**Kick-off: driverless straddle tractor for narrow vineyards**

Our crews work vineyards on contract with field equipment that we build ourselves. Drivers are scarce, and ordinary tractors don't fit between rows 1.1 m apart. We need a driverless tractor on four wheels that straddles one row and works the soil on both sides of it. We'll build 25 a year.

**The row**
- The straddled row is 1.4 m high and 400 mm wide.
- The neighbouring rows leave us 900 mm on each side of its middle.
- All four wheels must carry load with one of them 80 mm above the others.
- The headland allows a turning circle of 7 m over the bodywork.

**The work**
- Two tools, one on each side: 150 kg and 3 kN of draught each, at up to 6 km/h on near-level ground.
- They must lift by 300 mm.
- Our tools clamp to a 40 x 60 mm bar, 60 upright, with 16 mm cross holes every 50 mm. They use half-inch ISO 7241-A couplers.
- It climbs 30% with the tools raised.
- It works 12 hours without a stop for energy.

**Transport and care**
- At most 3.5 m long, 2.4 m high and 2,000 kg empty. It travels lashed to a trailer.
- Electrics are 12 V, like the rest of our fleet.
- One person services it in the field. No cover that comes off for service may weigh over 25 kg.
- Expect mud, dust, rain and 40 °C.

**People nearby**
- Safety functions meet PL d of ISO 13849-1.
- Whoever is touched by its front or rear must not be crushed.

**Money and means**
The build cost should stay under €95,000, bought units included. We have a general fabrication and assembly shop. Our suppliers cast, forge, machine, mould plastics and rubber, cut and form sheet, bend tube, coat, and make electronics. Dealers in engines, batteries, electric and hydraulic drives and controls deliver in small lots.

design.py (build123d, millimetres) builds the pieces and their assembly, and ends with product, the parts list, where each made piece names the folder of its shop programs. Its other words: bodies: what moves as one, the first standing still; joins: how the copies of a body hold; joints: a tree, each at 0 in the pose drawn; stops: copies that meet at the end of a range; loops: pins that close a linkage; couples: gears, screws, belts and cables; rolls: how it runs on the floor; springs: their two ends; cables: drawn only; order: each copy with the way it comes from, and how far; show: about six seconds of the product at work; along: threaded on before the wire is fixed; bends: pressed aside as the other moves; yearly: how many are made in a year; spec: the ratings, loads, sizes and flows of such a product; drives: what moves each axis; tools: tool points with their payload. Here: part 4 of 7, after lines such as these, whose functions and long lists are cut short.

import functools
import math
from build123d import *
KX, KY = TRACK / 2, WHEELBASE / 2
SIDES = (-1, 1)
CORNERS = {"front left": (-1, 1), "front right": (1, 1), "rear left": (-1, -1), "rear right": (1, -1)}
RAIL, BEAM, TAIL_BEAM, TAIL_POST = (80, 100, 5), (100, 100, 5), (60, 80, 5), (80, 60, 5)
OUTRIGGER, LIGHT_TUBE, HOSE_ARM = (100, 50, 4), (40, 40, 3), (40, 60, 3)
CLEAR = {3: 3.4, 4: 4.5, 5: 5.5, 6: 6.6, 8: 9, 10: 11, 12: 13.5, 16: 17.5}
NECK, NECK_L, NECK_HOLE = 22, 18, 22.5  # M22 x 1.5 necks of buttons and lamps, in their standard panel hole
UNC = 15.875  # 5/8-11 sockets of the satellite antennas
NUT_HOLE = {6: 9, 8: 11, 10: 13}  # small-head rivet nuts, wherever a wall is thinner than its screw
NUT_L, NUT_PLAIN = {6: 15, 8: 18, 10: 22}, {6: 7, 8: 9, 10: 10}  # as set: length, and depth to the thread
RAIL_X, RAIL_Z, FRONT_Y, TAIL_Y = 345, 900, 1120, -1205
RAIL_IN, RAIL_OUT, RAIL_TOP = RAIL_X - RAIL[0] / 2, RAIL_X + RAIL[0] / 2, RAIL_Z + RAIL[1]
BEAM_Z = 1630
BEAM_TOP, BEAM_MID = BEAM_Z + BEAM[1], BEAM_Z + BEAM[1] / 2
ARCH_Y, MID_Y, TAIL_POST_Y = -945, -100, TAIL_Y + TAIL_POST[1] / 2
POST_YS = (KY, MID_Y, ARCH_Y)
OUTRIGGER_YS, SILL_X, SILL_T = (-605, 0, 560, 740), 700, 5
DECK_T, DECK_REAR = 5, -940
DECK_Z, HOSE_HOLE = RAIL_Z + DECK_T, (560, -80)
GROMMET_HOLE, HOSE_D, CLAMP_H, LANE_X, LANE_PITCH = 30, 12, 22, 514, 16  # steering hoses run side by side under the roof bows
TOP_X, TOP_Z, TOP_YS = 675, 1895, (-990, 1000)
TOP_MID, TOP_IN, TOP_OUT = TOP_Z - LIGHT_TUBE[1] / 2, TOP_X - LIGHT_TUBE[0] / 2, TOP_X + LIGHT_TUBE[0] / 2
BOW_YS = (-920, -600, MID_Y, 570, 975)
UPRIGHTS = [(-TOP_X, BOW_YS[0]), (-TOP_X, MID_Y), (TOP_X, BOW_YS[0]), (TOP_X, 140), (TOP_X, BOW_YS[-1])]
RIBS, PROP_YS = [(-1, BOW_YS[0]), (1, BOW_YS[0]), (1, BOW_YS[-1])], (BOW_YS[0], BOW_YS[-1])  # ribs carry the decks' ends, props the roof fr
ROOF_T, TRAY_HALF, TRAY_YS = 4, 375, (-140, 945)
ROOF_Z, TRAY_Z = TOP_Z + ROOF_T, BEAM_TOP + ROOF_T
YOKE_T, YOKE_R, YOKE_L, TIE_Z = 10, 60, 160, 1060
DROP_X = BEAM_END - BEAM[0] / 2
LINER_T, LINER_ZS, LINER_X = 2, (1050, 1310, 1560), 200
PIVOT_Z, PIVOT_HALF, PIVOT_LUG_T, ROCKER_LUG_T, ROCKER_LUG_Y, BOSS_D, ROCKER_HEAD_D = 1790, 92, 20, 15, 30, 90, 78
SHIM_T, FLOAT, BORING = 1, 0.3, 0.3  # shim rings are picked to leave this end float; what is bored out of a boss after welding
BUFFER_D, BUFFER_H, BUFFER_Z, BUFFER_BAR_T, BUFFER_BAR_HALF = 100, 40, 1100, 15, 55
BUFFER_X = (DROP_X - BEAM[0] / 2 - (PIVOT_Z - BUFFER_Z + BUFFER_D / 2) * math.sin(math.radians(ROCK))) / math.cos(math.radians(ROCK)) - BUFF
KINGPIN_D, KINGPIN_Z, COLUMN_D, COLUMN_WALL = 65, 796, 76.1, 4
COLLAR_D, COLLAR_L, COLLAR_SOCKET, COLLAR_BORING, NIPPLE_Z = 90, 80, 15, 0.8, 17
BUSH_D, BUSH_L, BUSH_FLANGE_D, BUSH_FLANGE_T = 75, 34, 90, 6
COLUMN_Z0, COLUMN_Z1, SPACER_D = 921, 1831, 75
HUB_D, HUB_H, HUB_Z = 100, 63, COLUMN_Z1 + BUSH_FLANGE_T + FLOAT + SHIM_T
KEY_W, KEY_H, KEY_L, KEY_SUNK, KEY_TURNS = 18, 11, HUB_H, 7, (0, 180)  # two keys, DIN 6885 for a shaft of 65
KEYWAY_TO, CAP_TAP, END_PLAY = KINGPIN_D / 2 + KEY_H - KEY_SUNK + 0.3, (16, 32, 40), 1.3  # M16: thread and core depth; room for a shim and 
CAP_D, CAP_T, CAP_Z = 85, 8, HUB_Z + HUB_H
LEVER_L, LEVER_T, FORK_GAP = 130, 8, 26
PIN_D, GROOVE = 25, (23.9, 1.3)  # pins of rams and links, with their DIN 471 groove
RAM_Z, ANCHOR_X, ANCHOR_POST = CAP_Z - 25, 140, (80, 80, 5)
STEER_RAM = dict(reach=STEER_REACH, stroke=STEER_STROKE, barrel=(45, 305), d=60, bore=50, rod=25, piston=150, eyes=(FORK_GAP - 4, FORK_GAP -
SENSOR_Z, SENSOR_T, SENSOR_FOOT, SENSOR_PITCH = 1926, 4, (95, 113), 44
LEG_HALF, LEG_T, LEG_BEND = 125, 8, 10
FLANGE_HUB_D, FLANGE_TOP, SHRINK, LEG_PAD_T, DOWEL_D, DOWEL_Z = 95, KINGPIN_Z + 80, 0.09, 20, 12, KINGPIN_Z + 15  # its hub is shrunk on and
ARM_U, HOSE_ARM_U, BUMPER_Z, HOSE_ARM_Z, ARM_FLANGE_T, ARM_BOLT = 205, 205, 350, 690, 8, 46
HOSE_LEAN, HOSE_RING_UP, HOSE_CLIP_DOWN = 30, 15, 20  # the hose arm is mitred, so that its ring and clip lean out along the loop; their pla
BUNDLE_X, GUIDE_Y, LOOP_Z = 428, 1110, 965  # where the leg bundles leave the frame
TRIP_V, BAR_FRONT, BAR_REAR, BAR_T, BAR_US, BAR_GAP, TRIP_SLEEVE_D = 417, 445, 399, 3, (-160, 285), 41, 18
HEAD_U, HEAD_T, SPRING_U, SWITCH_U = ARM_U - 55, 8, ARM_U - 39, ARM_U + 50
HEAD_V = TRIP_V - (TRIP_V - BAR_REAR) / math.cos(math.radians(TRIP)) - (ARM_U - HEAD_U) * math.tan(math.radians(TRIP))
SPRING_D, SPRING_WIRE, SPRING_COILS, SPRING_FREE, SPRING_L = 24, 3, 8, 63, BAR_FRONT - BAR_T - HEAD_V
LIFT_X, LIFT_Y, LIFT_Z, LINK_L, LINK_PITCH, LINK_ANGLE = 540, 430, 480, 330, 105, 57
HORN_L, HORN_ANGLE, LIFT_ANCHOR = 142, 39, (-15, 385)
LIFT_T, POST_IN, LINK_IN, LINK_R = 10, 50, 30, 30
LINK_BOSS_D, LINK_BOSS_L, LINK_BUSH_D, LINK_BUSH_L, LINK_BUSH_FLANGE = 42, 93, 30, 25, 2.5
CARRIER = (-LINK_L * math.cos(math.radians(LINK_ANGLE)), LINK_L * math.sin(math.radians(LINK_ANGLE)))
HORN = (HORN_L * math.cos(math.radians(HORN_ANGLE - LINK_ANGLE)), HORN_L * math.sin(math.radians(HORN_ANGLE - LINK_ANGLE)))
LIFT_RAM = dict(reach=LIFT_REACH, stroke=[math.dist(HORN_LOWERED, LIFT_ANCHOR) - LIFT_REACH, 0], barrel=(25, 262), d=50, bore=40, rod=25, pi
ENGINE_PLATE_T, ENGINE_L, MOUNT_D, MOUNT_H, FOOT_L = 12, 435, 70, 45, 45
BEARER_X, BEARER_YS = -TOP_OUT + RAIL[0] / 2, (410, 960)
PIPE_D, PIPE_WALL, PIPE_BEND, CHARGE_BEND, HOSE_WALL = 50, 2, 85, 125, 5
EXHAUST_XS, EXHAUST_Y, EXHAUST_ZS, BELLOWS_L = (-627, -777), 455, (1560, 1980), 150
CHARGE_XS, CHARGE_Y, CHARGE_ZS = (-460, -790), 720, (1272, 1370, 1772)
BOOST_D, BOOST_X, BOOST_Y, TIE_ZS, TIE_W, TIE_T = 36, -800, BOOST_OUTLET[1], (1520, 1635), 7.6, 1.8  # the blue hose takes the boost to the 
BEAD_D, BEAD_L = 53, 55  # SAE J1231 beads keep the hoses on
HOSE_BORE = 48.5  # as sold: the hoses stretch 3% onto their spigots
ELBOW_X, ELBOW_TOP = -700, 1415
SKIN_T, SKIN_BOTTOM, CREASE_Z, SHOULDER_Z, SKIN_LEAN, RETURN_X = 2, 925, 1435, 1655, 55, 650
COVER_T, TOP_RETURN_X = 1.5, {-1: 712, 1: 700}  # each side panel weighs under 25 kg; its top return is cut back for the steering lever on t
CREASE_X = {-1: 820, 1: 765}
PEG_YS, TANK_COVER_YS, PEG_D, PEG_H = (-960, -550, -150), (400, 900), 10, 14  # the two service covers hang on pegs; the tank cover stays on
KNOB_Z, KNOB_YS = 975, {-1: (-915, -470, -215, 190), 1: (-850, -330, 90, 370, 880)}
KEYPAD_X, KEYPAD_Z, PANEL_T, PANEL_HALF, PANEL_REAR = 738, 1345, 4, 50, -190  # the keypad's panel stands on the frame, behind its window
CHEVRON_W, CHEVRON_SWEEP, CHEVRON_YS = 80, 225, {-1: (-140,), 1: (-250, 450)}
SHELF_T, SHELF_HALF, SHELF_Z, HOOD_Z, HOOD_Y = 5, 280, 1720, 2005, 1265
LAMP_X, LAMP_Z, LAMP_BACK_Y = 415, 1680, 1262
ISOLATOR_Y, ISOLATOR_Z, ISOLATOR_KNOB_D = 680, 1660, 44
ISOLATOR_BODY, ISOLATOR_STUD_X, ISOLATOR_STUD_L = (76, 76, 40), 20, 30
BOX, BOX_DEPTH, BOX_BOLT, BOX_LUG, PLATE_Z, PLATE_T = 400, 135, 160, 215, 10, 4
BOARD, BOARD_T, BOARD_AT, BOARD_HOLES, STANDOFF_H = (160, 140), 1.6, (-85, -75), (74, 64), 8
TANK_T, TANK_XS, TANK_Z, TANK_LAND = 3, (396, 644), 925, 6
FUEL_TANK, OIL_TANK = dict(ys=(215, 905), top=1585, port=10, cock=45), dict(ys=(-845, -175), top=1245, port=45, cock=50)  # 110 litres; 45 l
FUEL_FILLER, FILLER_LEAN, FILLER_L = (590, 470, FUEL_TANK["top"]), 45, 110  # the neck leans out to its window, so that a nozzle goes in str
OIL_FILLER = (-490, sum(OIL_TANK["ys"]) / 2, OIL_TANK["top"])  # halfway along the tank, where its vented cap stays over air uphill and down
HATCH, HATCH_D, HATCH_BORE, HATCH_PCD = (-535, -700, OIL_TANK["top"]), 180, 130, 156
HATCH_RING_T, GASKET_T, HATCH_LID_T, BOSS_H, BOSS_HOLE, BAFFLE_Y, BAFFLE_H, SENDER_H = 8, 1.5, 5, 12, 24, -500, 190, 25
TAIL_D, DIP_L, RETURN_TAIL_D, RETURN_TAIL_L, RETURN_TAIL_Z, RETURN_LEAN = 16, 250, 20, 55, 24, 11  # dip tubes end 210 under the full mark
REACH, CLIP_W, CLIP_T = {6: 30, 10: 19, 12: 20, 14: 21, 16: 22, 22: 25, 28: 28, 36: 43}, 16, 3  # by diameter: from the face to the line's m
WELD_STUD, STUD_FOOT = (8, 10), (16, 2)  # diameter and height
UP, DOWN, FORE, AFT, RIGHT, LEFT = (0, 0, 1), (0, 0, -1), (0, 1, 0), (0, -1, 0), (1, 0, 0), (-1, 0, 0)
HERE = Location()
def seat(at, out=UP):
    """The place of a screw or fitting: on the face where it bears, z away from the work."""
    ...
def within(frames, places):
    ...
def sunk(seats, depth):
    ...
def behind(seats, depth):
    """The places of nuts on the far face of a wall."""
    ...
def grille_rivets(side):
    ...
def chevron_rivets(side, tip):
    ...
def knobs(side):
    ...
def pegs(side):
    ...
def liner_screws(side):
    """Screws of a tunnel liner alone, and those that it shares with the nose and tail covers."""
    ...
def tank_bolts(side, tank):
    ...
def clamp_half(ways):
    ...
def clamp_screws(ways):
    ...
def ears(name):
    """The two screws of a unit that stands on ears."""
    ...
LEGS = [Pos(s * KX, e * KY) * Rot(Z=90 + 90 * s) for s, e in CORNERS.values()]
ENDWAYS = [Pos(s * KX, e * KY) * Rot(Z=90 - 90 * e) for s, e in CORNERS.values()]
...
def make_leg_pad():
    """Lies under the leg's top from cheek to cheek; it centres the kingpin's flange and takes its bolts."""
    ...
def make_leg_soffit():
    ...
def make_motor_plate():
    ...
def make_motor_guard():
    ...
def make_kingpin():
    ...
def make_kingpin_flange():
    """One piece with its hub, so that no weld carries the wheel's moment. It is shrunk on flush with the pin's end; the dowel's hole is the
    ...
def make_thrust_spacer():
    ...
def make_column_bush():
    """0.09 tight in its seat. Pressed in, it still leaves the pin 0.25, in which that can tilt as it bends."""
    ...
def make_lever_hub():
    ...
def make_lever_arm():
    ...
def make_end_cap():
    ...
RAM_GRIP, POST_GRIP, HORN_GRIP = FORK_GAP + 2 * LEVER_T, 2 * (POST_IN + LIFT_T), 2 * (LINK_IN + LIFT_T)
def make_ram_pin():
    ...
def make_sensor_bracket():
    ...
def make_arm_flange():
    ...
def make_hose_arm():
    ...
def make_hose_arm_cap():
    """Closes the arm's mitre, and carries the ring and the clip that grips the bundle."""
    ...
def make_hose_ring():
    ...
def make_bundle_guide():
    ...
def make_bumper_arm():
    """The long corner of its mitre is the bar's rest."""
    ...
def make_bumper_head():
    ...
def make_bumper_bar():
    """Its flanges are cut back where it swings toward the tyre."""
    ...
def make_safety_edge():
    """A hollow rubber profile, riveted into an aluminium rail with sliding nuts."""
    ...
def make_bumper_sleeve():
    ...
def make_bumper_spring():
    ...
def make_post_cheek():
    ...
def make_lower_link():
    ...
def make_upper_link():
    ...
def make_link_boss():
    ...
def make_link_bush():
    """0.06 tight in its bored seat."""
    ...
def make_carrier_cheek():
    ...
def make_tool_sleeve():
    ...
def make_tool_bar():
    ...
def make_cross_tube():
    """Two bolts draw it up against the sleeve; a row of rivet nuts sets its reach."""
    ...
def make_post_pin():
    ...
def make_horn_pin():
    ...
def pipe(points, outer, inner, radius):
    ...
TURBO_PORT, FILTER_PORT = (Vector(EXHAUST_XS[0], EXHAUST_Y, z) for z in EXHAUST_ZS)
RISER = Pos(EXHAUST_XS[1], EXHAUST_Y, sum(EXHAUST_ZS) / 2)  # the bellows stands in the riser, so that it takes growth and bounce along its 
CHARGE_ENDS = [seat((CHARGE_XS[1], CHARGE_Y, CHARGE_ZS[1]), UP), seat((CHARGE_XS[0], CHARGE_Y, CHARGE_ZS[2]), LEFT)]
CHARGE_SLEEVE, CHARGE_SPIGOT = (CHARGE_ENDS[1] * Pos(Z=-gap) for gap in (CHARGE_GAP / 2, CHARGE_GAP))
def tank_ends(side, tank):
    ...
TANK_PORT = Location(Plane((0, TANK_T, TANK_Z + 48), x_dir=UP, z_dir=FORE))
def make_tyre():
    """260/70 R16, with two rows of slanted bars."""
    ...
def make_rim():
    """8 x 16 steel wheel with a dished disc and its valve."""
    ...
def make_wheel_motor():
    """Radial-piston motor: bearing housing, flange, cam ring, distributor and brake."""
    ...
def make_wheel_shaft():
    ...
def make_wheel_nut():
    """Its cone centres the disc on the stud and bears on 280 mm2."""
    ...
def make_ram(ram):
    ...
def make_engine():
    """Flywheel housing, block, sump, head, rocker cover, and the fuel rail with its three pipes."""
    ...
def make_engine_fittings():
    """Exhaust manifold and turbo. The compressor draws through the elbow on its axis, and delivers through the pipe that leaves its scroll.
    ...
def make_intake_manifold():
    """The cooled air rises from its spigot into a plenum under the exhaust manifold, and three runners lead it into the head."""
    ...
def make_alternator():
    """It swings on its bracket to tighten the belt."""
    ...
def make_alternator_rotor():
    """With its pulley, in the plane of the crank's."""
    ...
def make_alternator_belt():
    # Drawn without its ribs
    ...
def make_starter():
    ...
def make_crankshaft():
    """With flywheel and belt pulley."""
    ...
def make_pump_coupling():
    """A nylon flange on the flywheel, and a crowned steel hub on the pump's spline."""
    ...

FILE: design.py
def make_control_box():
    """It hangs on outside lugs, and its bosses are blind: only the glands pass its walls."""
    half = BOX / 2
    with BuildPart() as p:
        for y in SIDES:
            block((-BOX_LUG - 13, BOX_LUG + 13), (y * BOX_BOLT - 15, y * BOX_BOLT + 15), (0, 4), 6)
        block((-half, half), (-half, half), (0, BOX_DEPTH), 8)
        block((3 - half, half - 3), (3 - half, half - 3), (3, BOX_DEPTH), 5, Mode.SUBTRACT)
        for bolt, screw in zip(own(BOX_BACK, PLATE_SCREWS), own(BOX_BACK, LID_SCREWS)):
            rod(20, (*tuple(bolt.position)[:2], 3), (*tuple(bolt.position)[:2], PLATE_Z))
            rod(15, (*tuple(screw.position)[:2], 3), (*tuple(screw.position)[:2], BOX_DEPTH))
        drill(CLEAR[6], LUG_SCREWS, 5, BOX_BACK)
        drill(6, PLATE_SCREWS, PLATE_T + 7.5, BOX_BACK)
        drill(6, LID_SCREWS, 22, BOX_BACK)
        drill(25.3, GLANDS, 5, BOX_BACK)
        drill(12.3, AERIAL_GLANDS, 5, BOX_BACK)
    return p.part


def make_control_box_lid():
    with BuildPart() as p:
        block((-BOX / 2, BOX / 2), (-BOX / 2, BOX / 2), (BOX_DEPTH, BOX_DEPTH + 6), 8)
        drill(CLEAR[6], LID_SCREWS, 7, BOX_BACK)
    return p.part


def revolved(profile):
    with BuildPart() as p:
        turn(profile)
    return p.part


def necked(head, tail=0):
    """A panel fitting on its M22 neck; tail is a contact block behind it."""
    return revolved([*([(0, -NECK_L - tail), (9, -NECK_L - tail), (9, -NECK_L)] if tail else [(0, -NECK_L)]), (NECK / 2, -NECK_L), (NECK / 2, 0), *head])


def make_emergency_stop():
    return necked([(20, 0), (20, 6), (13, 8), (13, 16), (20, 18), (20, 28, 5), (0, 32)], 25)


def make_round_lamp():
    return necked([(48, 0), (48, 18, 5), (40, 26), (30, 26), (27, 21), (17, 21), (13, 28), (0, 29)])


def make_light_tower():
    return necked([(30, 0), (30, 10), (13, 16), (13, 55), *[c for z in (60, 104, 148) for c in ((25, z), (25, z + 36), (21, z + 38), (21, z + 42))][:-2], (20, 191), (0, 191)])


def make_isolator():
    """Its body lies behind the bracket, with an M10 stud and nut for the battery's side and one for the switched side."""
    (width, height, depth), r = ISOLATOR_BODY, ISOLATOR_KNOB_D / 2
    with BuildPart() as p:
        block((-width / 2, width / 2), (-height / 2, height / 2), (-SILL_T - depth, -SILL_T), 6)
        turn([(0, -SILL_T), (r, -SILL_T), (r, 30), (r - 2, 36), (0, 36)])
        block((-6, 6), (3 - r, r - 3), (36, 48), 3)
        for stud in own(ISOLATOR, ISOLATOR_STUDS):
            turn([(0, 0), (12, 0), (12, 12), (5, 12), (5, ISOLATOR_STUD_L), (0, ISOLATOR_STUD_L)], stud)
            with BuildSketch(Plane(stud).offset(ISOLATOR_STUD_L - 10)):
                RegularPolygon(HEXAGON[10][0] / 2, 6, major_radius=False)
            extrude(amount=8)
        drill(6, SWITCH_SCREWS, SILL_T + 14)
    return p.part


def make_battery_fuse():
    with BuildPart() as p:
        block((-20, 20), (-20, 20), (0, 34), 6)
        rod(18, (0, 0, 0), (0, 0, 18), Mode.SUBTRACT)
    return p.part


def make_tool_coupler():
    return necked([(16, 0), (16, 10), (13, 12), (13, 18), (18, 20), (18, 44), (10, 44), (10, 30), (0, 30)], 12)


def make_cable_gland(d, cable):
    r, bore = d / 2, cable / 2
    return revolved([(bore, -10), (r, -10), (r, 0), (r + 3, 0), (r + 3, d / 2 + 10), (r - 1, d / 2 + 16), (bore, d / 2 + 16)])


def make_keypad():
    with BuildPart() as p:
        plate([(-95, -36, 5), (72, -36, 5), (100, 36, 5), (-67, 36, 5)], Plane.XY, 8)
        rod(NECK, (0, 0, -NECK_L), (0, 0, 0))
        for k in range(5):
            rod(18, (27 * (k - 2), 0, 8), (27 * (k - 2), 0, 11))
    return p.part


def make_satellite_antenna():
    """On a 5/8-11 UNC socket."""
    return revolved([(UNC / 2, 0), (24, 0), (24, 30), (70, 42), (76, 46), (72, 58, 10), (35, 74, 60), (0, 76), (0, 22), (UNC / 2, 22)])

def make_whip(height):
    return revolved([(0, -16), (8, -16), (8, 0), (16, 0), (16, 12), (8, 20), (7, 50), (4, 55), (4, height), (0, height)])


def make_lidar():
    with BuildPart() as p:
        turn([(0, 0), (46, 0), (46, 48), (51, 52), (51, 66), (48, 68), (48, 108), (51, 110), (51, 122, 4), (0, 124)])
        drill(6, LIDAR_SCREWS, 18, LIDAR)
    return p.part


def make_angle_sensor():
    with BuildPart() as p:
        plate(oblong(-14, 14, -29, 29, 8), Plane.XY, 5)
        turn([(0, -3), (11, -3), (11, 0), (16, 0), (16, 16, 3), (0, 16)])
        drill(CLEAR[4], SENSOR_SCREWS, 6, Pos(Z=SENSOR_Z + SENSOR_T))
    return p.part


def make_sensor_magnet():
    """Bonded onto the head of the kingpin's bolt."""
    with BuildPart() as p:
        rod(33, (0, 0, 2), (0, 0, 14))
        with BuildSketch():
            RegularPolygon(12.05, 6, major_radius=False)
        extrude(amount=10, mode=Mode.SUBTRACT)
    return p.part


def make_key():
    with BuildPart() as p:
        block((-KEY_W / 2, KEY_W / 2), (KINGPIN_D / 2 - KEY_SUNK, KINGPIN_D / 2 - KEY_SUNK + KEY_H), (0, KEY_L))
    return p.part


def make_circlip():
    root, width = GROOVE
    with BuildPart() as p:
        turn(oblong(root / 2, PIN_D / 2 + 3, -width + 0.05, -0.05))
        block((0, PIN_D), (-1.5, 1.5), (-width, 0), mode=Mode.SUBTRACT)
    return p.part


def make_strap_pad():
    """Sticks under the strap; drawn as it is squeezed."""
    with BuildPart() as p:
        block((-STRAP_W / 2, STRAP_W / 2), (-STRAP_W / 2, STRAP_W / 2), (STRAP_SQUEEZE - STRAP_PAD_T, 0))
    return p.part


def make_engine_mount():
    return revolved([(0, -28), (5, -28), (5, 0), (MOUNT_D / 2, 0), (MOUNT_D / 2, 5), (29, MOUNT_H / 2, 30), (MOUNT_D / 2, MOUNT_H - 5), (MOUNT_D / 2, MOUNT_H), (5, MOUNT_H), (5, MOUNT_H - 18), (0, MOUNT_H - 18)])


def make_buffer():
    return revolved([(0, -BUFFER_BAR_T), (8, -BUFFER_BAR_T), (8, 0), (BUFFER_D / 2, 0), (BUFFER_D / 2, BUFFER_H), (0, BUFFER_H)])


def make_wiper():
    r, bore = SPACER_D / 2, SPACER_D / 2 - 1
    return revolved([(bore, -12), (r + 5, -12), (r + 5, -6), (r + 3, -5), (r + 9, 0.6), (r + 7, 0.6), (bore, -5)])


def make_grommet(hole, wall):
    """Its groove takes a wall that stands on z = 0."""
    r, lip = hole / 2, 0.55 * hole
    return revolved([(r - 5, -3), (r, -3), (lip, -1), (lip, 0), (r, 0), (r, wall), (lip, wall), (lip, wall + 1), (r, wall + 3), (r - 5, wall + 3)])


def make_hose_clamp(ways):
    """Hangs under a roof bow, with a screw at each end."""
    half = clamp_half(ways)
    with BuildPart() as p:
        block((-half - 8, half + 8), (-12, 12), (-CLAMP_H, 0), 4)
        drill(HOSE_D + 0.2, [seat(((k - (ways - 1) / 2) * LANE_PITCH, 12, -CLAMP_H / 2), FORE) for k in range(ways)])
        drill(CLEAR[6], clamp_screws(ways))
    return p.part


def make_line_clip(d):
    """A hinged, rubber-lined ring with a closing screw, on a tapped boss."""
    (thread, length), r, middle = WELD_STUD, d / 2 + CLIP_T, REACH[d]
    with BuildPart() as p:
        rod(thread + 5, (0, 0, STUD_FOOT[1]), (0, 0, middle))
        rod(2 * r, (-CLIP_W / 2, 0, middle), (CLIP_W / 2, 0, middle))
        block((-CLIP_W / 2, CLIP_W / 2), (-2.5, 2.5), (middle, middle + r + 9))
        rod(7, (0, -6, middle + r + 4.5), (0, 6, middle + r + 4.5))
        rod(d, (-CLIP_W, 0, middle), (CLIP_W, 0, middle), Mode.SUBTRACT)
        rod(thread, (0, 0, 0), (0, 0, length + 2), Mode.SUBTRACT)
    return p.part


def make_weld_stud():
    (thread, length), (foot, thick) = WELD_STUD, STUD_FOOT
    return revolved([(0, 0), (foot / 2, 0), (foot / 2, thick), (thread / 2, thick), (thread / 2, length), (0, length)])


def make_earth_stud():
    return revolved([(0, 0), (12, 0), (12, EARTH_COLLAR), (5, EARTH_COLLAR), (5, EARTH_STUD_L), (0, EARTH_STUD_L)])


def make_grease_nipple():
    return revolved([(0, -7), (4, -7), (4, 0), (5.5, 0), (5.5, 5), (2.2, 7), (3.3, 10), (2, 13), (0, 13)])


def make_proximity_switch():
    return revolved([(0, -35), (6, -35), (6, SPRING_L - 2), (0, SPRING_L - 2)])


def make_elbow_hose():
    with BuildPart() as p:
        pipe([(ELBOW_X, CHARGE_Y, CHARGE_ZS[0]), (CHARGE_XS[1], CHARGE_Y, CHARGE_ZS[0]), (CHARGE_XS[1], CHARGE_Y, ELBOW_TOP)], PIPE_D + 2 * HOSE_WALL, HOSE_BORE, 55)
    return p.part


def band(bore, width, thickness):
    return revolved(oblong(bore / 2, bore / 2 + thickness, -width / 2, width / 2))


def make_bellows():
    """With a weld socket at each end."""
    r, half = PIPE_D / 2, BELLOWS_L / 2
    folds = [(r + 2 + 5 * (k % 2), half * (k / 15 - 1)) for k in range(31)]
    return revolved([(r, -half - 15), (r + 2, -half - 15), *folds, (r + 2, half + 15), (r, half + 15), *[(x - 2, z) for x, z in folds[::-1]]])


def bead():
    """The corners of the ridge behind a spigot's mouth."""
    return [(PIPE_D / 2, 1), (BEAD_D / 2, 4), (BEAD_D / 2, 6), (PIPE_D / 2, 8)]


def make_pipe_bead():
    r, bore = PIPE_D / 2, PIPE_D / 2 - PIPE_WALL
    return revolved([(bore, 0), (r, 0), *bead(), (r, BEAD_L), (bore, BEAD_L)])


def make_filler_neck():
    """Mitred to lean on the tank's top."""
    with BuildPart() as p:
        turn(oblong(27, 30, -40, FILLER_L), Rot(Y=FILLER_LEAN))
        split(bisect_by=Plane.XY)
    return p.part


def make_filler():
    """Upright weld-on neck, and its cap."""
    return revolved(oblong(27, 30, 0, 45)), revolved([(30, 30), (40, 30), (40, 58, 6), (0, 60), (0, 45), (30, 45)])


def make_hose_tail():
    """Its tube reaches down under the oil and ends in a slant."""
    r = TAIL_D / 2
    with BuildPart() as p:
        turn([(r - 2, -DIP_L - r), (r, -DIP_L - r), (r, 0), (r + 5, 0), (r + 5, 8), (r, 8), (r, 30), (r - 2, 30)])
        split(bisect_by=Plane((0, 0, -DIP_L), z_dir=(0, 1, 2)))
    return p.part


RETURN_TAIL = seat((0, 0, RETURN_TAIL_Z), (-math.sin(math.radians(RETURN_LEAN)), math.cos(math.radians(RETURN_LEAN)), 0))


def make_return_valve():
    """An elbow that only lets oil into the tank: nothing can shut the return, and the filter is changed without draining."""
    r, tail, top = OIL_TANK["port"] / 2, RETURN_TAIL_D / 2, RETURN_TAIL_Z + 20
    with BuildPart() as p:
        turn([(0, 0), (r + 3, 0), (r + 3, 6), (r - 2, 8), (r - 2, top, 4), (0, top)])
        turn(oblong(0, tail, 0, RETURN_TAIL_L), RETURN_TAIL)
        turn(oblong(0, r - 6, 0, top - 6), mode=Mode.SUBTRACT)
        turn(oblong(0, tail - 1.5, 0, RETURN_TAIL_L), RETURN_TAIL, Mode.SUBTRACT)
    return p.part


def make_cock(tank):
    """A quarter-turn valve with a weld end, a lever and a hose tail."""
    r, length = tank["port"] / 2, tank["cock"]
    tail = length - 20
    with BuildPart() as p:
        turn([(r - 2, 0), (r + 3, 0), (r + 3, 6), (r + 8, 8), (r + 8, tail - 2), (r, tail), (r, length), (r - 2, length)])
        rod(10, (r + 4, 0, tail / 2 + 3), (r + 20, 0, tail / 2 + 3))
        block((r + 18, r + 22), (-8, 8), (tail / 2 - 5, length))
    return p.part


def make_tank_boss():
    return revolved(oblong(NECK / 2, 17, 0, BOSS_H))


def tank_plug(head, stem=0):
    """Screws into a tank's boss on a bonded seal; stem is a sender's probe."""
    with BuildPart() as p:
        hexagon(NECK, head)
        rod(NECK, (0, 0, -BOSS_H), (0, 0, 0))
        if stem:
            rod(12, (0, 0, -stem), (0, 0, 0))
    return p.part


def make_cover_peg():
    return revolved([(0, -14), (3, -14), (3, 0), (PEG_D / 2, 0), (PEG_D / 2, PEG_H - 5), (2, PEG_H), (0, PEG_H)])


def make_wing_knob():
    with BuildPart() as p:
        turn([(0, -14), (4, -14), (4, 0), (11, 0), (11, 10), (0, 10)])
        block((-32, 32), (-7, 7), (8, 20), 6)
    return p.part


# ---------------------------------------------------------------- standard fasteners

HEXAGON = {3: (5.5, 2), 6: (10, 4), 8: (13, 5.3), 10: (16, 6.4), 12: (18, 7.5), 14: (19, 0), 16: (24, 10), UNC: (23.8, 10), NECK: (27, 0), 25: (30, 0)}


def hexagon(d, height):
    with BuildSketch() as sketch:
        RegularPolygon(HEXAGON[d][0] / 2, 6, major_radius=False)
    extrude(sketch.sketch, height)


@functools.cache
def make_bolt(d, length):
    with BuildPart() as p:
        hexagon(d, HEXAGON[d][1])
        rod(d, (0, 0, -length), (0, 0, 0))
    return p.part


def socket_screw(d, length, head, key):
    with BuildPart() as p:
        turn([(0, -length), (d / 2, -length), (d / 2, 0), *head, (0, head[-1][1])])
        with BuildSketch(Plane.XY.offset(head[-1][1])):
            RegularPolygon(key / 2, 6, major_radius=False)
        extrude(amount=-0.55 * head[-1][1], mode=Mode.SUBTRACT)
    return p.part


@functools.cache
def make_cap_screw(d, length):
    across_head, key = {3: (5.5, 2.5), 4: (7, 3), 6: (10, 5), 8: (13, 6), 12: (18, 10)}[d]
    return socket_screw(d, length, [(across_head / 2, 0), (across_head / 2, d)], key)


@functools.cache
def make_button_screw(d, length):
    r, height, key = {5: (4.75, 2.75, 3), 6: (5.25, 3.3, 4)}[d]
    return socket_screw(d, length, [(r, 0), (r, 0.5), (r - 0.85, 0.6 * height), (r / 2, height)], key)


def make_rivet_nut(d):
    # Drawn without the bulge that setting raises behind the wall
    r, mouth, plain = NUT_HOLE[d] / 2, d / 2 + 0.3, NUT_PLAIN[d]
    return revolved([(mouth, 0), (r, 0), (r, -NUT_L[d]), (d / 2, -NUT_L[d]), (d / 2, -plain), (mouth, -plain)])


@functools.cache
def make_nut(d, height):
    with BuildPart() as p:
        hexagon(d, height)
        drill(d, [Pos(Z=height)], height + 1)
    return p.part


def make_standoff():
    with BuildPart() as p:
        hexagon(3, STANDOFF_H)
        rod(3, (0, 0, -5), (0, 0, 0))
        drill(3, [Pos(Z=STANDOFF_H)], 6)
    return p.part


def make_rivet():
    grip = 2 * COVER_T
    return revolved([(0, -grip - 2.4), (2.4, -grip - 1.6), (3.5, -grip), (2, -grip), (2, 0), (3.5, 0), (2.4, 1.6), (0, 2.4)])


# ---------------------------------------------------------------- where the copies stand

def pair(inner):
    """Two lift plates with their inner faces so far from the middle."""
    return [Pos(X=k * (inner + LIFT_T / 2)) for k in SIDES]


def bush_pair(half):
    return [Pos(Z=-half), Pos(Z=half) * Rot(X=180)]


def lift_pins(points, grip):
    """Heads inboard."""
    return [lift * seat((-s * grip / 2, y, z), (-s, 0, 0)) for lift, s in zip(LIFTS, SIDES) for y, z in points]


FORK = [Pos(Z=RAM_Z + k * (FORK_GAP + LEVER_T) / 2) for k in SIDES]
CAPS = within(LEGS, [Pos(Z=CAP_Z)]) + [PIVOT * seat((0, PIVOT_HALF + PIVOT_LUG_T, 0), FORE)]
RAM_PINS = within(ENDWAYS + ANCHORS, [Pos(0, LEVER_L, RAM_Z + RAM_GRIP / 2)])
ARMS = within(BUMPERS, [Pos(X=ARM_U)]) + within(HOSE_ARMS, [Pos(X=HOSE_ARM_U)])
HOSE_RINGS = within(HOSE_AXES, [Pos(Z=HOSE_RING_UP)])
GUIDES = [Location(Plane((s * BUNDLE_X, e * GUIDE_Y, LOOP_Z), x_dir=(0, 0, s * e), z_dir=(0, e, 0))) for s, e in CORNERS.values()]
GROMMETS = [Pos(s * HOSE_HOLE[0], HOSE_HOLE[1], RAIL_Z) for s in SIDES] + [seat((s * LAMP_X, LAMP_BACK_Y - SHELF_T / 2, LAMP_Z), FORE) for s in SIDES]
SPRING_SEATS, SWITCH_SEATS = (within(BUMPERS, [seat((u, HEAD_V, 0), FORE)]) for u in (SPRING_U, SWITCH_U))
POST_PINS = lift_pins([(0, 0), (0, LINK_PITCH), LIFT_ANCHOR, CARRIER, (CARRIER[0], CARRIER[1] + LINK_PITCH)], POST_GRIP)
HORN_PINS = lift_pins([HORN], HORN_GRIP)
PIN_ENDS = sunk(RAM_PINS, RAM_GRIP) + sunk(POST_PINS, POST_GRIP) + sunk(HORN_PINS, HORN_GRIP)
HOSE_CLIPS = [seat((ELBOW_X - 20, CHARGE_Y, CHARGE_ZS[0]), RIGHT), Pos(CHARGE_XS[1], CHARGE_Y, ELBOW_TOP - 22), *[seat((CHARGE_SLEEVE.position.X + k * 25, CHARGE_Y, CHARGE_ZS[2]), RIGHT) for k in SIDES]]
FILLERS = [Pos(OIL_FILLER), Pos(FUEL_FILLER) * Rot(Y=FILLER_LEAN) * Pos(Z=FILLER_L - 45)]
TANK_BOSSES = [DRAINS[0], SENDERS[0], SIGHT_GLASS, DRAINS[1], SENDERS[1]]
CROSS_TUBES = [sleeve_at * Rot(Z=90 - 90 * s) for sleeve_at, s in zip(SLEEVES, SIDES)]
NIPPLES = [place for frames, d, z in ((COLLARS, COLLAR_D, NIPPLE_Z), ([ROCKER_BOSS], BOSS_D, 0), (LINK_BOSSES, LINK_BOSS_D, 0)) for place in within(frames, [seat((d / 2, 0, z), RIGHT)])]
SHIMS = within(LEGS, [Pos(Z=HUB_Z - SHIM_T / 2)]) + within([ROCKER_BOSS], [Pos(Z=k * (PIVOT_HALF - SHIM_T / 2)) for k in SIDES])
RIVET_NUTS = {  # by thread: the copy that they are set in, and their places
    6: [*[(f"Top rail-{n}", pegs(s)) for n, s in enumerate(SIDES, 1)], ("Top rail-2", sunk(TANK_COVER_SCREWS, COVER_T) + sunk(ISOLATOR_SCREWS, SILL_T)),
        ("Upright-4", sunk(PANEL_SCREWS, PANEL_T)), ("Roof plate-1", sunk(COWL_SCREWS, SKIN_T)),
        *[(f"Roof bow-{n}", sunk([screw for screw in CLAMP_SCREWS if round(screw.position.Y) == y], CLAMP_H)) for n, y in enumerate(BOW_YS, 1)]],
    8: [*[(host, [Pos(bolt.position.X, bolt.position.Y, z) for bolt in bolts]) for host, bolts, z in (
            ("Left deck-1", LEFT_DECK_BOLTS, DECK_Z), ("Right deck-1", RIGHT_DECK_BOLTS, DECK_Z), ("Roof plate-1", ROOF_BOLTS, ROOF_Z), ("Equipment tray-1", TRAY_BOLTS, TRAY_Z))],
        *[(f"Cross tube-{n}", within([place], CROSS_TUBE_HOLES)) for n, place in enumerate(CROSS_TUBES, 1)]],
    10: [("Engine bearer-1", MOUNTS[::2]), ("Side rail-1", MOUNTS[1::2])],
}
BOLTED = [name for name in UNITS if name not in BOXED]
FITTINGS = {"Emergency stop": STOPS, "Headlamp": HEADLAMPS, "Tail lamp": TAIL_LAMPS, "Keypad": [KEYPAD], "Light tower": [TOWER], "Tool coupler": COUPLERS}
WALLS = {"Emergency stop": [SKIN_T, SKIN_T, COVER_T, PANEL_T, SKIN_T, SKIN_T], "Keypad": [PANEL_T], "Light tower": [ROOF_T], "Tool coupler": [DECK_T] * 4}  # what each is clamped to, if not a skin

AT = {
    # Chassis
    "Side rail": [Pos(s * RAIL_X, 0, RAIL_Z + RAIL[1] / 2) for s in SIDES],
    "Rail cap": [Pos(s * RAIL_X, y, RAIL_Z + RAIL[1] / 2) for y in (FRONT_Y, TAIL_Y - SILL_T) for s in SIDES],
    "Post": [Pos(s * RAIL_X, y, RAIL_TOP) * Rot(Z=90 + 90 * s) for y in POST_YS for s in SIDES],
    "Tail post": [Pos(s * RAIL_X, TAIL_POST_Y, RAIL_TOP) * Rot(Z=90 + 90 * s) for s in SIDES],
    "Axle beam": [Pos(0, y, BEAM_MID) for y in (KY, -KY)],
    "Rear arch": [Pos(0, ARCH_Y, BEAM_MID)],
    "Middle beam": [Pos(0, MID_Y, BEAM_MID)],
    "Tail beam": [Pos(0, TAIL_POST_Y, BEAM_TOP - TAIL_BEAM[1] / 2)],
    "Roof rail": [Pos(s * RAIL_X, 0, BEAM_MID) for s in SIDES],
    "Outrigger": [Pos(0, y, RAIL_Z - OUTRIGGER[1] / 2) * Rot(Z=90 - 90 * s) for s in SIDES for y in OUTRIGGER_YS],
    "Sill": [Pos(X=-SILL_X - SILL_T), Pos(X=SILL_X)],
    "Left deck": [HERE],
    "Right deck": [HERE],
    "Upright": [Pos(*at) for at in UPRIGHTS],
    "Deck rib": [Pos(0, y, DECK_Z + LIGHT_TUBE[1] / 2) * Rot(Z=90 - 90 * s) for s, y in RIBS],
    "Roof prop": [Pos(s * RAIL_X, y) for y in PROP_YS for s in SIDES],
    "Top rail": [Pos(s * TOP_X, 0, TOP_MID) for s in SIDES],
    "Roof bow": [Pos(0, y, TOP_MID) for y in BOW_YS],
    "Roof plate": [HERE],
    "Antenna plate": [Pos(*at.position) for at in (ANTENNAS[1], WHIPS[0])],
    "Equipment tray": [HERE],
    "Yoke": within(LEGS, [Pos(Z=z) for z in (TIE_Z - YOKE_T, BEAM_Z - YOKE_T, BEAM_TOP)]) + within(LEGS[:2], [Pos(Z=TIE_Z + BEAM[1])]),
    "Column tie": within(LEGS[:2], [Pos(Z=TIE_Z + BEAM[1] / 2)]),
    "Rocker leg": [Pos(s * DROP_X, -KY) for s in SIDES],
    "Tie-down eye": [Pos(s * x, y, TIE_Z + BEAM[1] / 2) * Rot(Z=angle) for x, y, angle in ((DROP_X, FRONT_Y, 0), (RAIL_X, TAIL_Y, 180)) for s in SIDES],
    "Column tube": LEGS,
    "Column collar": COLLARS,
    "Pivot lug": [PIVOT * Pos(Y=k * (PIVOT_HALF + PIVOT_LUG_T / 2)) for k in (1, -1)],
    "Rocker lug": [PIVOT * Pos(Y=k * ROCKER_LUG_Y) for k in SIDES],
    "Rocker boss": [ROCKER_BOSS],
    "Guide arm": ROCKER_GUIDES,
    "Pad shim": ROCKER_GUIDES,
    "Guide pad": ROCKER_GUIDES,
    "Pad screw": within(ROCKER_GUIDES, PAD_SCREWS),
    "Nose stay": NOSE_STAYS,
    "Tail stay": TAIL_STAYS,
    "Hood stay": [HERE],
    "Isolator bracket": [ISOLATOR],
    "Keypad panel": [HERE],
    "M6 rivet nut": [nut for _, nuts in RIVET_NUTS[6] for nut in nuts],
    "M8 rivet nut": [nut for _, nuts in RIVET_NUTS[8] for nut in nuts],
    "M10 rivet nut": [nut for _, nuts in RIVET_NUTS[10] for nut in nuts],
    "Rocker pin": [PIVOT * seat((0, -PIVOT_HALF - PIVOT_LUG_T, 0), AFT)],
    "Buffer bar": [Pos(s * (BUFFER_X - BUFFER_BAR_T / 2), -KY, BUFFER_Z) for s in SIDES],
    "Rocker buffer": [seat((s * BUFFER_X, -KY, BUFFER_Z), (s, 0, 0)) for s in SIDES],
    "Anchor post": ANCHORS,
    "Anchor lug": within(ANCHORS, FORK),
    "Engine bearer": [Pos(BEARER_X, 0, RAIL_Z + RAIL[1] / 2)],
    "Engine cradle": [HERE],
    "Head shelf": [HERE],
    "Hood bridge": [HERE],
    "Lamp back": [Pos(Y=LAMP_BACK_Y) * Rot(Z=90 - 90 * s) for s in SIDES],
    "Bundle guide": GUIDES,
    "Cover bracket": [Pos(s * CREASE_X[s], y) * Rot(Z=90 - 90 * s) for s in SIDES for y in KNOB_YS[s]],
    "Box bar": [BOX_BACK * Pos(Y=k * BOX_BOLT) for k in SIDES],
    "Radiator lug": RADIATOR_LUGS,
    "Filter stand": FILTER_STANDS,
    "Earth stud": EARTH_STUDS,
    "Earth nut": sunk(EARTH_STUDS, -EARTH_COLLAR),
    # Legs and steering
    "Leg cheek": within(LEGS, [Pos(Y=k * (LEG_HALF - LEG_T / 2)) for k in SIDES]),
    "Leg back": LEGS,
    "Leg soffit": LEGS,
    "Leg pad": LEGS,
    "Motor plate": AXLES,
    "Motor guard": LEGS,
    "Kingpin": ENDWAYS,
    "Kingpin flange": ENDWAYS,
    "Kingpin dowel": sunk(within(ENDWAYS, [DOWEL]), FLANGE_HUB_D - 2.5),
    "Flange bolt": within(LEGS, FLANGE_BOLTS),
    "Thrust spacer": within(LEGS, [Pos(Z=FLANGE_TOP)]),
    "Column bush": COLLARS + within([ROCKER_BOSS], bush_pair(ROCKER_BOSS_HALF)),
    "Column wiper": within(LEGS, [Pos(Z=COLUMN_Z0 - BUSH_FLANGE_T)]),
    "Grease nipple": NIPPLES,
    "Lever hub": within(ENDWAYS, [Pos(Z=HUB_Z)]),
    "Lever arm": within(ENDWAYS, FORK),
    "Lever key": within(ENDWAYS, [Pos(Z=HUB_Z) * Rot(Z=angle) for angle in KEY_TURNS]),
    "Shim ring": SHIMS,
    "End cap": CAPS,
    "Cap bolt": sunk(CAPS, -CAP_T),
    "Steering barrel": STEER_RAMS,
    "Steering rod": STEER_RAMS,
    "Ram pin": RAM_PINS,
    "Sensor bracket": LEGS,
    "Bracket screw": within(LEGS, BRACKET_SCREWS),
    "Angle sensor": within(LEGS, [Pos(Z=SENSOR_Z + SENSOR_T)]),
    "Sensor magnet": sunk(CAPS[:4], -CAP_T),
    "Sensor screw": within(LEGS, SENSOR_SCREWS),
    "Wheel motor": AXLES,
    "Wheel shaft": AXLES,
    "Motor bolt": within(AXLES, MOTOR_BOLTS),
    "Tyre": [Pos(*axle.position) for axle in AXLES],
    "Rim": AXLES,
    "Wheel nut": within(AXLES, STUDS),
    "Guard screw": within(LEGS, GUARD_SCREWS),
    "Arm flange": ARMS,
    "Arm bolt": within(ARMS, ARM_BOLTS),
    "Hose arm": HOSE_TUBES,
    "Hose arm cap": HOSE_CAPS,
    "Hose ring": HOSE_RINGS,
    # Bumpers
    "Bumper arm": ARMS[:4],
    "Bumper head": BUMPERS,
    "Bumper bar": BUMPERS,
    "Safety edge": BUMPERS,
    "Bumper sleeve": TRIP_PIVOTS,
    "Bumper bolt": sunk(TRIP_PIVOTS, -BAR_GAP / 2 - BAR_T),
    "Bumper nut": behind(TRIP_PIVOTS, BAR_GAP / 2 + BAR_T),
    "Bumper spring": SPRING_SEATS,
    "Spring spigot": SPRING_SEATS,
    "Edge screw": within(BUMPERS, EDGE_SCREWS),
    "Bumper switch": SWITCH_SEATS,
    "Switch nut": [nut for s in SWITCH_SEATS for nut in (s, *behind([s], HEAD_T))],
    # Tool lifts
    "Post cheek": within(LIFTS, pair(POST_IN)),
    "Lower link": within(LOWER_LINKS, pair(LINK_IN)),
    "Upper link": within(UPPER_LINKS, pair(LINK_IN)),
    "Link boss": LINK_BOSSES,
    "Link bush": within(LINK_BOSSES, bush_pair(LINK_BOSS_L / 2)),
    "Carrier cheek": within(CARRIERS, pair(POST_IN)),
    "Tool sleeve": SLEEVES,
    "Tool bar": SLEEVES,
    "Cross tube": CROSS_TUBES,
    "Sleeve bolt": within(SLEEVES, SET_BOLTS),
    "Lift barrel": LIFT_RAMS,
    "Lift rod": LIFT_RAMS,
    "Post pin": POST_PINS,
    "Horn pin": HORN_PINS,
    "Pin shim": sunk(PIN_ENDS, SHIM_T / 2),
    "Circlip": sunk(PIN_ENDS, END_PLAY),
    # Engine bay
    "Engine": [CRANK],
    "Engine fittings": [CRANK],
    "Intake manifold": [CRANK],
    "Starter": [CRANK],
    "Alternator": [CRANK],
    "Alternator rotor": [CRANK],
    "Alternator belt": [CRANK],
    "Crankshaft": [CRANK],
    "Pump coupling": [CRANK],
    "Coupling bolt": within([CRANK], COUPLING_BOLTS),
    "Pump plate": [CRANK],
    "Pump register": [CRANK],
    "Engine foot": [CRANK],
    "Engine bolt": within([CRANK], BELL_BOLTS + NOSE_BOLTS),
    "Drive pump": [PUMP],
    "Pump shaft": [PUMP],
    "Pump bolt": within([PUMP], PUMP_BOLTS),
    "Gear pump": [PUMP],

    "Gear pump bolt": within([PUMP], GEAR_PUMP_BOLTS),
    "Engine mount": MOUNTS,
    "Mount bolt": MOUNT_BOLTS,
    "Particulate filter": [HERE],
    "Exhaust pipe": [RISER * Rot(X=180), RISER],
    "Exhaust bellows": [RISER],
    "Exhaust clip": [seat(port, RIGHT) for port in (TURBO_PORT, FILTER_PORT)],
    "Charge pipe": [HERE],
    "Pipe bead": CHARGE_ENDS,
    "Elbow hose": [HERE],
    "Sleeve hose": [CHARGE_SLEEVE],
    "Hose clip": HOSE_CLIPS,
    "Cable tie": [Pos(CHARGE_XS[1], CHARGE_Y, z) for z in TIE_ZS],
    "Heat shield": [HERE],
    "Pump guard": [HERE],
    "Belt guard": [HERE],
    "Pulley guard": [HERE],
    "Pulley screw": PULLEY_SCREWS,
    "Shield screw": SHIELD_SCREWS + SIDE_GUARD_SCREWS + BELT_GUARD_SCREWS,
    "Radiator": [RADIATOR],
    "Oil cooler": [COOLER],
    "Cooler bolt": DPF_BOLTS + COOLER_BOLTS,
    "Radiator screw": RADIATOR_BOLTS,
    # Tanks
    "Fuel tank floor": [HERE],
    "Fuel tank top": [HERE],
    "Fuel tank end": tank_ends(1, FUEL_TANK),
    "Fuel cock": within(tank_ends(1, FUEL_TANK), [TANK_PORT]),
    "Oil tank floor": [HERE],
    "Oil tank top": [HERE],
    "Oil tank end": tank_ends(-1, OIL_TANK),
    "Oil hose tail": DRAIN_TAILS,
    "Oil cock": [tank_ends(-1, OIL_TANK)[1] * TANK_PORT],
    "Return valve": [tank_ends(-1, OIL_TANK)[0] * TANK_PORT],
    "Oil baffle": [Pos(-sum(TANK_XS) / 2, BAFFLE_Y, TANK_Z + TANK_T)],
    "Hatch ring": [Pos(HATCH)],
    "Hatch gasket": [Pos(HATCH)],
    "Hatch lid": [Pos(HATCH)],
    "Hatch screw": HATCH_SCREWS,
    "Tank boss": TANK_BOSSES,
    "Drain plug": sunk(DRAINS, -BOSS_H),
    "Sight glass": sunk([SIGHT_GLASS], -BOSS_H),
    "Oil sender": sunk(SENDERS[:1], -BOSS_H),
    "Fuel sender": sunk(SENDERS[1:], -BOSS_H),
    "Oil filler": FILLERS[:1],
    "Filler neck": [Pos(FUEL_FILLER)],
    "Filler cap": FILLERS,
    "Tank bolt": tank_bolts(-1, OIL_TANK) + tank_bolts(1, FUEL_TANK) + STRAP_BOLTS,
    # Hydraulic and electric units
    "Header tank": [UNITS["Header tank"][0]],
    "Modem": [UNITS["Modem"][0]],
    "Inertial unit": [UNITS["Inertial unit"][0]],
    "Flow divider": [UNITS["Flow divider"][0]],
    "Air cleaner": [UNITS["Air cleaner"][0]],
    "Intercooler": [UNITS["Intercooler"][0]],
    "Front node": [UNITS["Front node"][0]],
    "Engine relay box": [UNITS["Engine relay box"][0]],
    "Fuse box": [UNITS["Fuse box"][0]],
    "Sounder": [UNITS["Sounder"][0]],
    "Rear node": [UNITS["Rear node"][0]],
    "Valve bank": [UNITS["Valve bank"][0]],
    "Oil filter": FILTER_STANDS[:1],
    "Fuel filter": FILTER_STANDS[1:],
    "Filter bolt": [stand * bolt for stand, bolts in zip(FILTER_STANDS, FILTER_BOLTS) for bolt in bolts],
    "Navigation computer": [UNITS["Navigation computer"][0]],
    "Hydraulic controller": [UNITS["Hydraulic controller"][0]],
    "Safety controller": [UNITS["Safety controller"][0]],
    "Satellite receiver": [UNITS["Satellite receiver"][0]],
    "Supply converter": [UNITS["Supply converter"][0]],
    "Unit bolt": [e for name in BOLTED for e in ears(name)],
    "Module screw": [e for name in BOXED for e in ears(name)],
    "Battery": [BATTERY],
    "Battery fuse": [BATTERY * Pos(55, 110, BATTERY_SIZE[2])],
    "Battery stop": [BATTERY * Rot(Z=a) * Pos(Y=BATTERY_SIZE[1] / 2 + 0.5) for a in (0, 180)],
    "Battery strap": [BATTERY],
    "Strap pad": [BATTERY * Pos(k * ((BATTERY_SIZE[0] - STRAP_W) / 2 - STRAP_T), 0, STRAP_H) for k in SIDES],
    "Control box": [BOX_BACK],
    "Control box lid": [BOX_BACK],
    "Box screw": LUG_SCREWS + PLATE_SCREWS,
    "Lid screw": LID_SCREWS,
    "Mounting plate": [BOX_PLATE],
    "Relay board": [BOX_PLATE * Pos(*BOARD_AT, STANDOFF_H)],
    "Board standoff": STANDOFFS,
    "Board screw": sunk(STANDOFFS, -STANDOFF_H - BOARD_T),
    "Grommet": GROMMETS,
    "Bundle grommet": HOSE_RINGS + GUIDES,
    "Hose clamp": RAM_CLAMPS,
    "Lane clamp": LANE_CLAMPS,
    "Clamp screw": CLAMP_SCREWS,
    "Weld stud": [place for *_, place in CLIPS],
    **{f"Line clip {d}": [place for size, _, place in CLIPS if size == d] for d in REACH},
    "Trunk gland": GLANDS,
    "Trunk gland nut": behind(GLANDS, 3),
    "Aerial gland": AERIAL_GLANDS,
    "Aerial gland nut": behind(AERIAL_GLANDS, 3),
    "Tool coupler": COUPLERS,
    "Emergency stop": STOPS,
    "Headlamp": HEADLAMPS,
    "Tail lamp": TAIL_LAMPS,
    "Light tower": [TOWER],
    "Keypad": [KEYPAD],
    "Isolator": [ISOLATOR],
    "Switch screw": within([ISOLATOR], SWITCH_SCREWS),
    "Panel nut": [nut for name, places in FITTINGS.items() for place, wall in zip(places, WALLS.get(name, [SKIN_T] * 2)) for nut in behind([place], wall)],
    "Satellite antenna": ANTENNAS,
    "Antenna bolt": behind(ANTENNAS, ROOF_T),
    "Rear whip": WHIPS[:1],
    "Front whip": WHIPS[1:],
    "Whip nut": behind(WHIPS[:1], ROOF_T) + behind(WHIPS[1:], SKIN_T),
    "Lidar": [LIDAR],
    "Lidar screw": LIDAR_SCREWS,
    # Covers
    "Left cover": [HERE],
    "Right cover": [HERE],
    "Tank cover": [HERE],
    "Left chevron": [HERE],
    "Right chevron": [Pos(Y=y - CHEVRON_YS[1][0]) for y in CHEVRON_YS[1]],
    "Left grille": [HERE],
    "Right grille": [HERE],
    "Cover rivet": [r for s in SIDES for r in grille_rivets(s) + [c for tip in CHEVRON_YS[s] for c in chevron_rivets(s, tip)]],
    "Cover knob": knobs(-1) + knobs(1),
    "Cover peg": pegs(-1) + pegs(1),
    "Isolator screw": ISOLATOR_SCREWS + PANEL_SCREWS,
    "Cover screw": TANK_COVER_SCREWS + COWL_SCREWS,
    "Left tail cover": [HERE],
    "Right tail cover": [HERE],
    "Left nose cover": [HERE],
    "Right nose cover": [HERE],
    "Fascia": [HERE],
    "Lidar chin": [HERE],
    "Hood": [HERE],
    "Radio cowl": [HERE],
    "Head screw": FASCIA_SCREWS + CHIN_SCREWS + HOOD_SCREWS + STAY_SCREWS,
    "Side liner": [Pos(X=RAIL_IN - LINER_T / 2)],
    "Intake liner": [Pos(X=LINER_T / 2 - RAIL_IN)],
    "Tunnel ceiling": [HERE],
    "Liner screw": [screw for k in (0, 1) for s in SIDES for screw in liner_screws(s)[k]] + CEILING_SCREWS,
}


def copies(name, piece):
    return [place * piece for place in AT[name]]


if __name__ == "__main__":
    (steering_barrel, steering_rod), (lift_barrel, lift_rod), (oil_filler, filler_cap) = make_ram(STEER_RAM), make_ram(LIFT_RAM), make_filler()
    assembly = Compound(children=[
        *copies("Side rail", make_side_rail()),  # Side rail
        *copies("Rail cap", make_rail_cap()),  # Rail cap
        *copies("Post", make_post()),  # Post
        *copies("Tail post", make_tail_post()),  # Tail post
        *copies("Axle beam", make_axle_beam()),  # Axle beam
        *copies("Rear arch", make_rear_arch()),  # Rear arch
        *copies("Middle beam", make_middle_beam()),  # Middle beam
        *copies("Tail beam", make_tail_beam()),  # Tail beam
        *copies("Roof rail", make_roof_rail()),  # Roof rail
        *copies("Outrigger", make_outrigger()),  # Outrigger
        *copies("Sill", make_sill()),  # Sill
        *copies("Left deck", make_left_deck()),  # Left deck
        *copies("Right deck", make_right_deck()),  # Right deck
        *copies("Upright", make_upright()),  # Upright
        *copies("Deck rib", make_deck_rib()),  # Deck rib
        *copies("Roof prop", make_roof_prop()),  # Roof prop
        *copies("Top rail", make_top_rail()),  # Top rail
        *copies("Roof bow", make_roof_bow()),  # Roof bow
        *copies("Roof plate", make_roof_plate()),  # Roof plate
        *copies("Antenna plate", make_antenna_plate()),  # Antenna plate
        *copies("Equipment tray", make_equipment_tray()),  # Equipment tray
        *copies("Yoke", make_yoke()),  # Yoke
        *copies("Column tie", make_column_tie()),  # Column tie
        *copies("Rocker leg", make_rocker_leg()),  # Rocker leg
        *copies("Tie-down eye", make_tie_down_eye()),  # Tie-down eye
        *copies("Column tube", make_column_tube()),  # Column tube
        *copies("Column collar", make_column_collar()),  # Column collar
        *copies("Pivot lug", make_pivot_lug()),  # Pivot lug
        *copies("Rocker lug", make_rocker_lug()),  # Rocker lug
        *copies("Rocker boss", make_rocker_boss()),  # Rocker boss
        *copies("Guide arm", make_guide_arm()),  # Guide arm
        *copies("Pad shim", make_pad_shim()),  # Pad shim
        *copies("Guide pad", make_guide_pad()),  # Guide pad
        *copies("Pad screw", make_cap_screw(6, 25)),  # Pad screw
        *copies("Nose stay", make_nose_stay()),  # Nose stay
        *copies("Tail stay", make_tail_stay()),  # Tail stay
        *copies("Hood stay", make_hood_stay()),  # Hood stay
        *copies("Isolator bracket", make_isolator_bracket()),  # Isolator bracket
        *copies("Keypad panel", make_keypad_panel()),  # Keypad panel
        *copies("M6 rivet nut", make_rivet_nut(6)),  # M6 rivet nut
        *copies("M8 rivet nut", make_rivet_nut(8)),  # M8 rivet nut
        *copies("M10 rivet nut", make_rivet_nut(10)),  # M10 rivet nut
        *copies("Rocker pin", make_rocker_pin()),  # Rocker pin
        *copies("Buffer bar", make_buffer_bar()),  # Buffer bar
        *copies("Rocker buffer", make_buffer()),  # Rocker buffer
        *copies("Anchor post", make_anchor_post()),  # Anchor post
        *copies("Anchor lug", make_anchor_lug()),  # Anchor lug
        *copies("Engine bearer", make_engine_bearer()),  # Engine bearer
        *copies("Engine cradle", make_engine_cradle()),  # Engine cradle
        *copies("Head shelf", make_head_shelf()),  # Head shelf
        *copies("Hood bridge", make_hood_bridge()),  # Hood bridge
        *copies("Lamp back", make_lamp_back()),  # Lamp back
        *copies("Bundle guide", make_bundle_guide()),  # Bundle guide
        *copies("Cover bracket", make_cover_bracket()),  # Cover bracket
        *copies("Box bar", make_box_bar()),  # Box bar
        *copies("Radiator lug", make_radiator_lug()),  # Radiator lug
        *copies("Filter stand", make_filter_stand()),  # Filter stand
        *copies("Earth stud", make_earth_stud()),  # Earth stud
        *copies("Earth nut", make_nut(10, 8.4)),  # Earth nut
        *copies("Leg cheek", make_leg_cheek()),  # Leg cheek
        *copies("Leg back", make_leg_back()),  # Leg back
        *copies("Leg soffit", make_leg_soffit()),  # Leg soffit
        *copies("Leg pad", make_leg_pad()),  # Leg pad
        *copies("Motor plate", make_motor_plate()),  # Motor plate
        *copies("Motor guard", make_motor_guard()),  # Motor guard
        *copies("Kingpin", make_kingpin()),  # Kingpin
        *copies("Kingpin flange", make_kingpin_flange()),  # Kingpin flange
        *copies("Kingpin dowel", revolved(oblong(0, DOWEL_D / 2, 0, FLANGE_HUB_D - 5))),  # Kingpin dowel
        *copies("Flange bolt", make_bolt(12, 40)),  # Flange bolt
        *copies("Thrust spacer", make_thrust_spacer()),  # Thrust spacer
        *copies("Column bush", make_column_bush()),  # Column bush
        *copies("Column wiper", make_wiper()),  # Column wiper
        *copies("Grease nipple", make_grease_nipple()),  # Grease nipple
        *copies("Lever hub", make_lever_hub()),  # Lever hub
        *copies("Lever arm", make_lever_arm()),  # Lever arm
        *copies("Lever key", make_key()),  # Lever key
        *copies("Shim ring", band(KINGPIN_D + 0.2, SHIM_T, 9.9)),  # Shim ring
        *copies("End cap", make_end_cap()),  # End cap
        *copies("Cap bolt", make_bolt(16, 35)),  # Cap bolt
        *copies("Steering barrel", steering_barrel),  # Steering barrel
        *copies("Steering rod", steering_rod),  # Steering rod
        *copies("Ram pin", make_ram_pin()),  # Ram pin
        *copies("Sensor bracket", make_sensor_bracket()),  # Sensor bracket
        *copies("Bracket screw", make_cap_screw(6, 12)),  # Bracket screw
        *copies("Angle sensor", make_angle_sensor()),  # Angle sensor
        *copies("Sensor magnet", make_sensor_magnet()),  # Sensor magnet
        *copies("Sensor screw", make_cap_screw(4, 10)),  # Sensor screw
        *copies("Wheel motor", make_wheel_motor()),  # Wheel motor
        *copies("Wheel shaft", make_wheel_shaft()),  # Wheel shaft
        *copies("Motor bolt", make_cap_screw(12, 35)),  # Motor bolt
        *copies("Tyre", make_tyre()),  # Tyre
        *copies("Rim", make_rim()),  # Rim
        *copies("Wheel nut", make_wheel_nut()),  # Wheel nut
        *copies("Guard screw", make_button_screw(6, 10)),  # Guard screw
        *copies("Arm flange", make_arm_flange()),  # Arm flange
        *copies("Arm bolt", make_bolt(8, 16)),  # Arm bolt
        *copies("Hose arm", make_hose_arm()),  # Hose arm
        *copies("Hose arm cap", make_hose_arm_cap()),  # Hose arm cap
        *copies("Hose ring", make_hose_ring()),  # Hose ring
        *copies("Bumper arm", make_bumper_arm()),  # Bumper arm
        *copies("Bumper head", make_bumper_head()),  # Bumper head
        *copies("Bumper bar", make_bumper_bar()),  # Bumper bar
        *copies("Safety edge", make_safety_edge()),  # Safety edge
        *copies("Bumper sleeve", make_bumper_sleeve()),  # Bumper sleeve
        *copies("Bumper bolt", make_bolt(12, 65)),  # Bumper bolt
        *copies("Bumper nut", make_nut(12, 14.4)),  # Bumper nut
        *copies("Bumper spring", make_bumper_spring()),  # Bumper spring
        *copies("Spring spigot", make_cap_screw(8, 10)),  # Spring spigot
        *copies("Edge screw", make_cap_screw(8, 12)),  # Edge screw
        *copies("Bumper switch", make_proximity_switch()),  # Bumper switch
        *copies("Switch nut", make_nut(12, 6)),  # Switch nut
        *copies("Post cheek", make_post_cheek()),  # Post cheek
        *copies("Lower link", make_lower_link()),  # Lower link
        *copies("Upper link", make_upper_link()),  # Upper link
        *copies("Link boss", make_link_boss()),  # Link boss
        *copies("Link bush", make_link_bush()),  # Link bush
        *copies("Carrier cheek", make_carrier_cheek()),  # Carrier cheek
        *copies("Tool sleeve", make_tool_sleeve()),  # Tool sleeve
        *copies("Tool bar", make_tool_bar()),  # Tool bar
        *copies("Cross tube", make_cross_tube()),  # Cross tube
        *copies("Sleeve bolt", make_bolt(8, 25)),  # Sleeve bolt
        *copies("Lift barrel", lift_barrel),  # Lift barrel
        *copies("Lift rod", lift_rod),  # Lift rod
        *copies("Post pin", make_post_pin()),  # Post pin
        *copies("Horn pin", make_horn_pin()),  # Horn pin
        *copies("Pin shim", band(PIN_D + 0.1, SHIM_T, 4.95)),  # Pin shim
        *copies("Circlip", make_circlip()),  # Circlip
        *copies("Engine", make_engine()),  # Engine
        *copies("Engine fittings", make_engine_fittings()),  # Engine fittings
        *copies("Intake manifold", make_intake_manifold()),  # Intake manifold
        *copies("Starter", make_starter()),  # Starter
        *copies("Alternator", make_alternator()),  # Alternator
        *copies("Alternator rotor", make_alternator_rotor()),  # Alternator rotor
        *copies("Alternator belt", make_alternator_belt()),  # Alternator belt
        *copies("Crankshaft", make_crankshaft()),  # Crankshaft
        *copies("Pump coupling", make_pump_coupling()),  # Pump coupling
        *copies("Coupling bolt", make_cap_screw(8, 25)),  # Coupling bolt
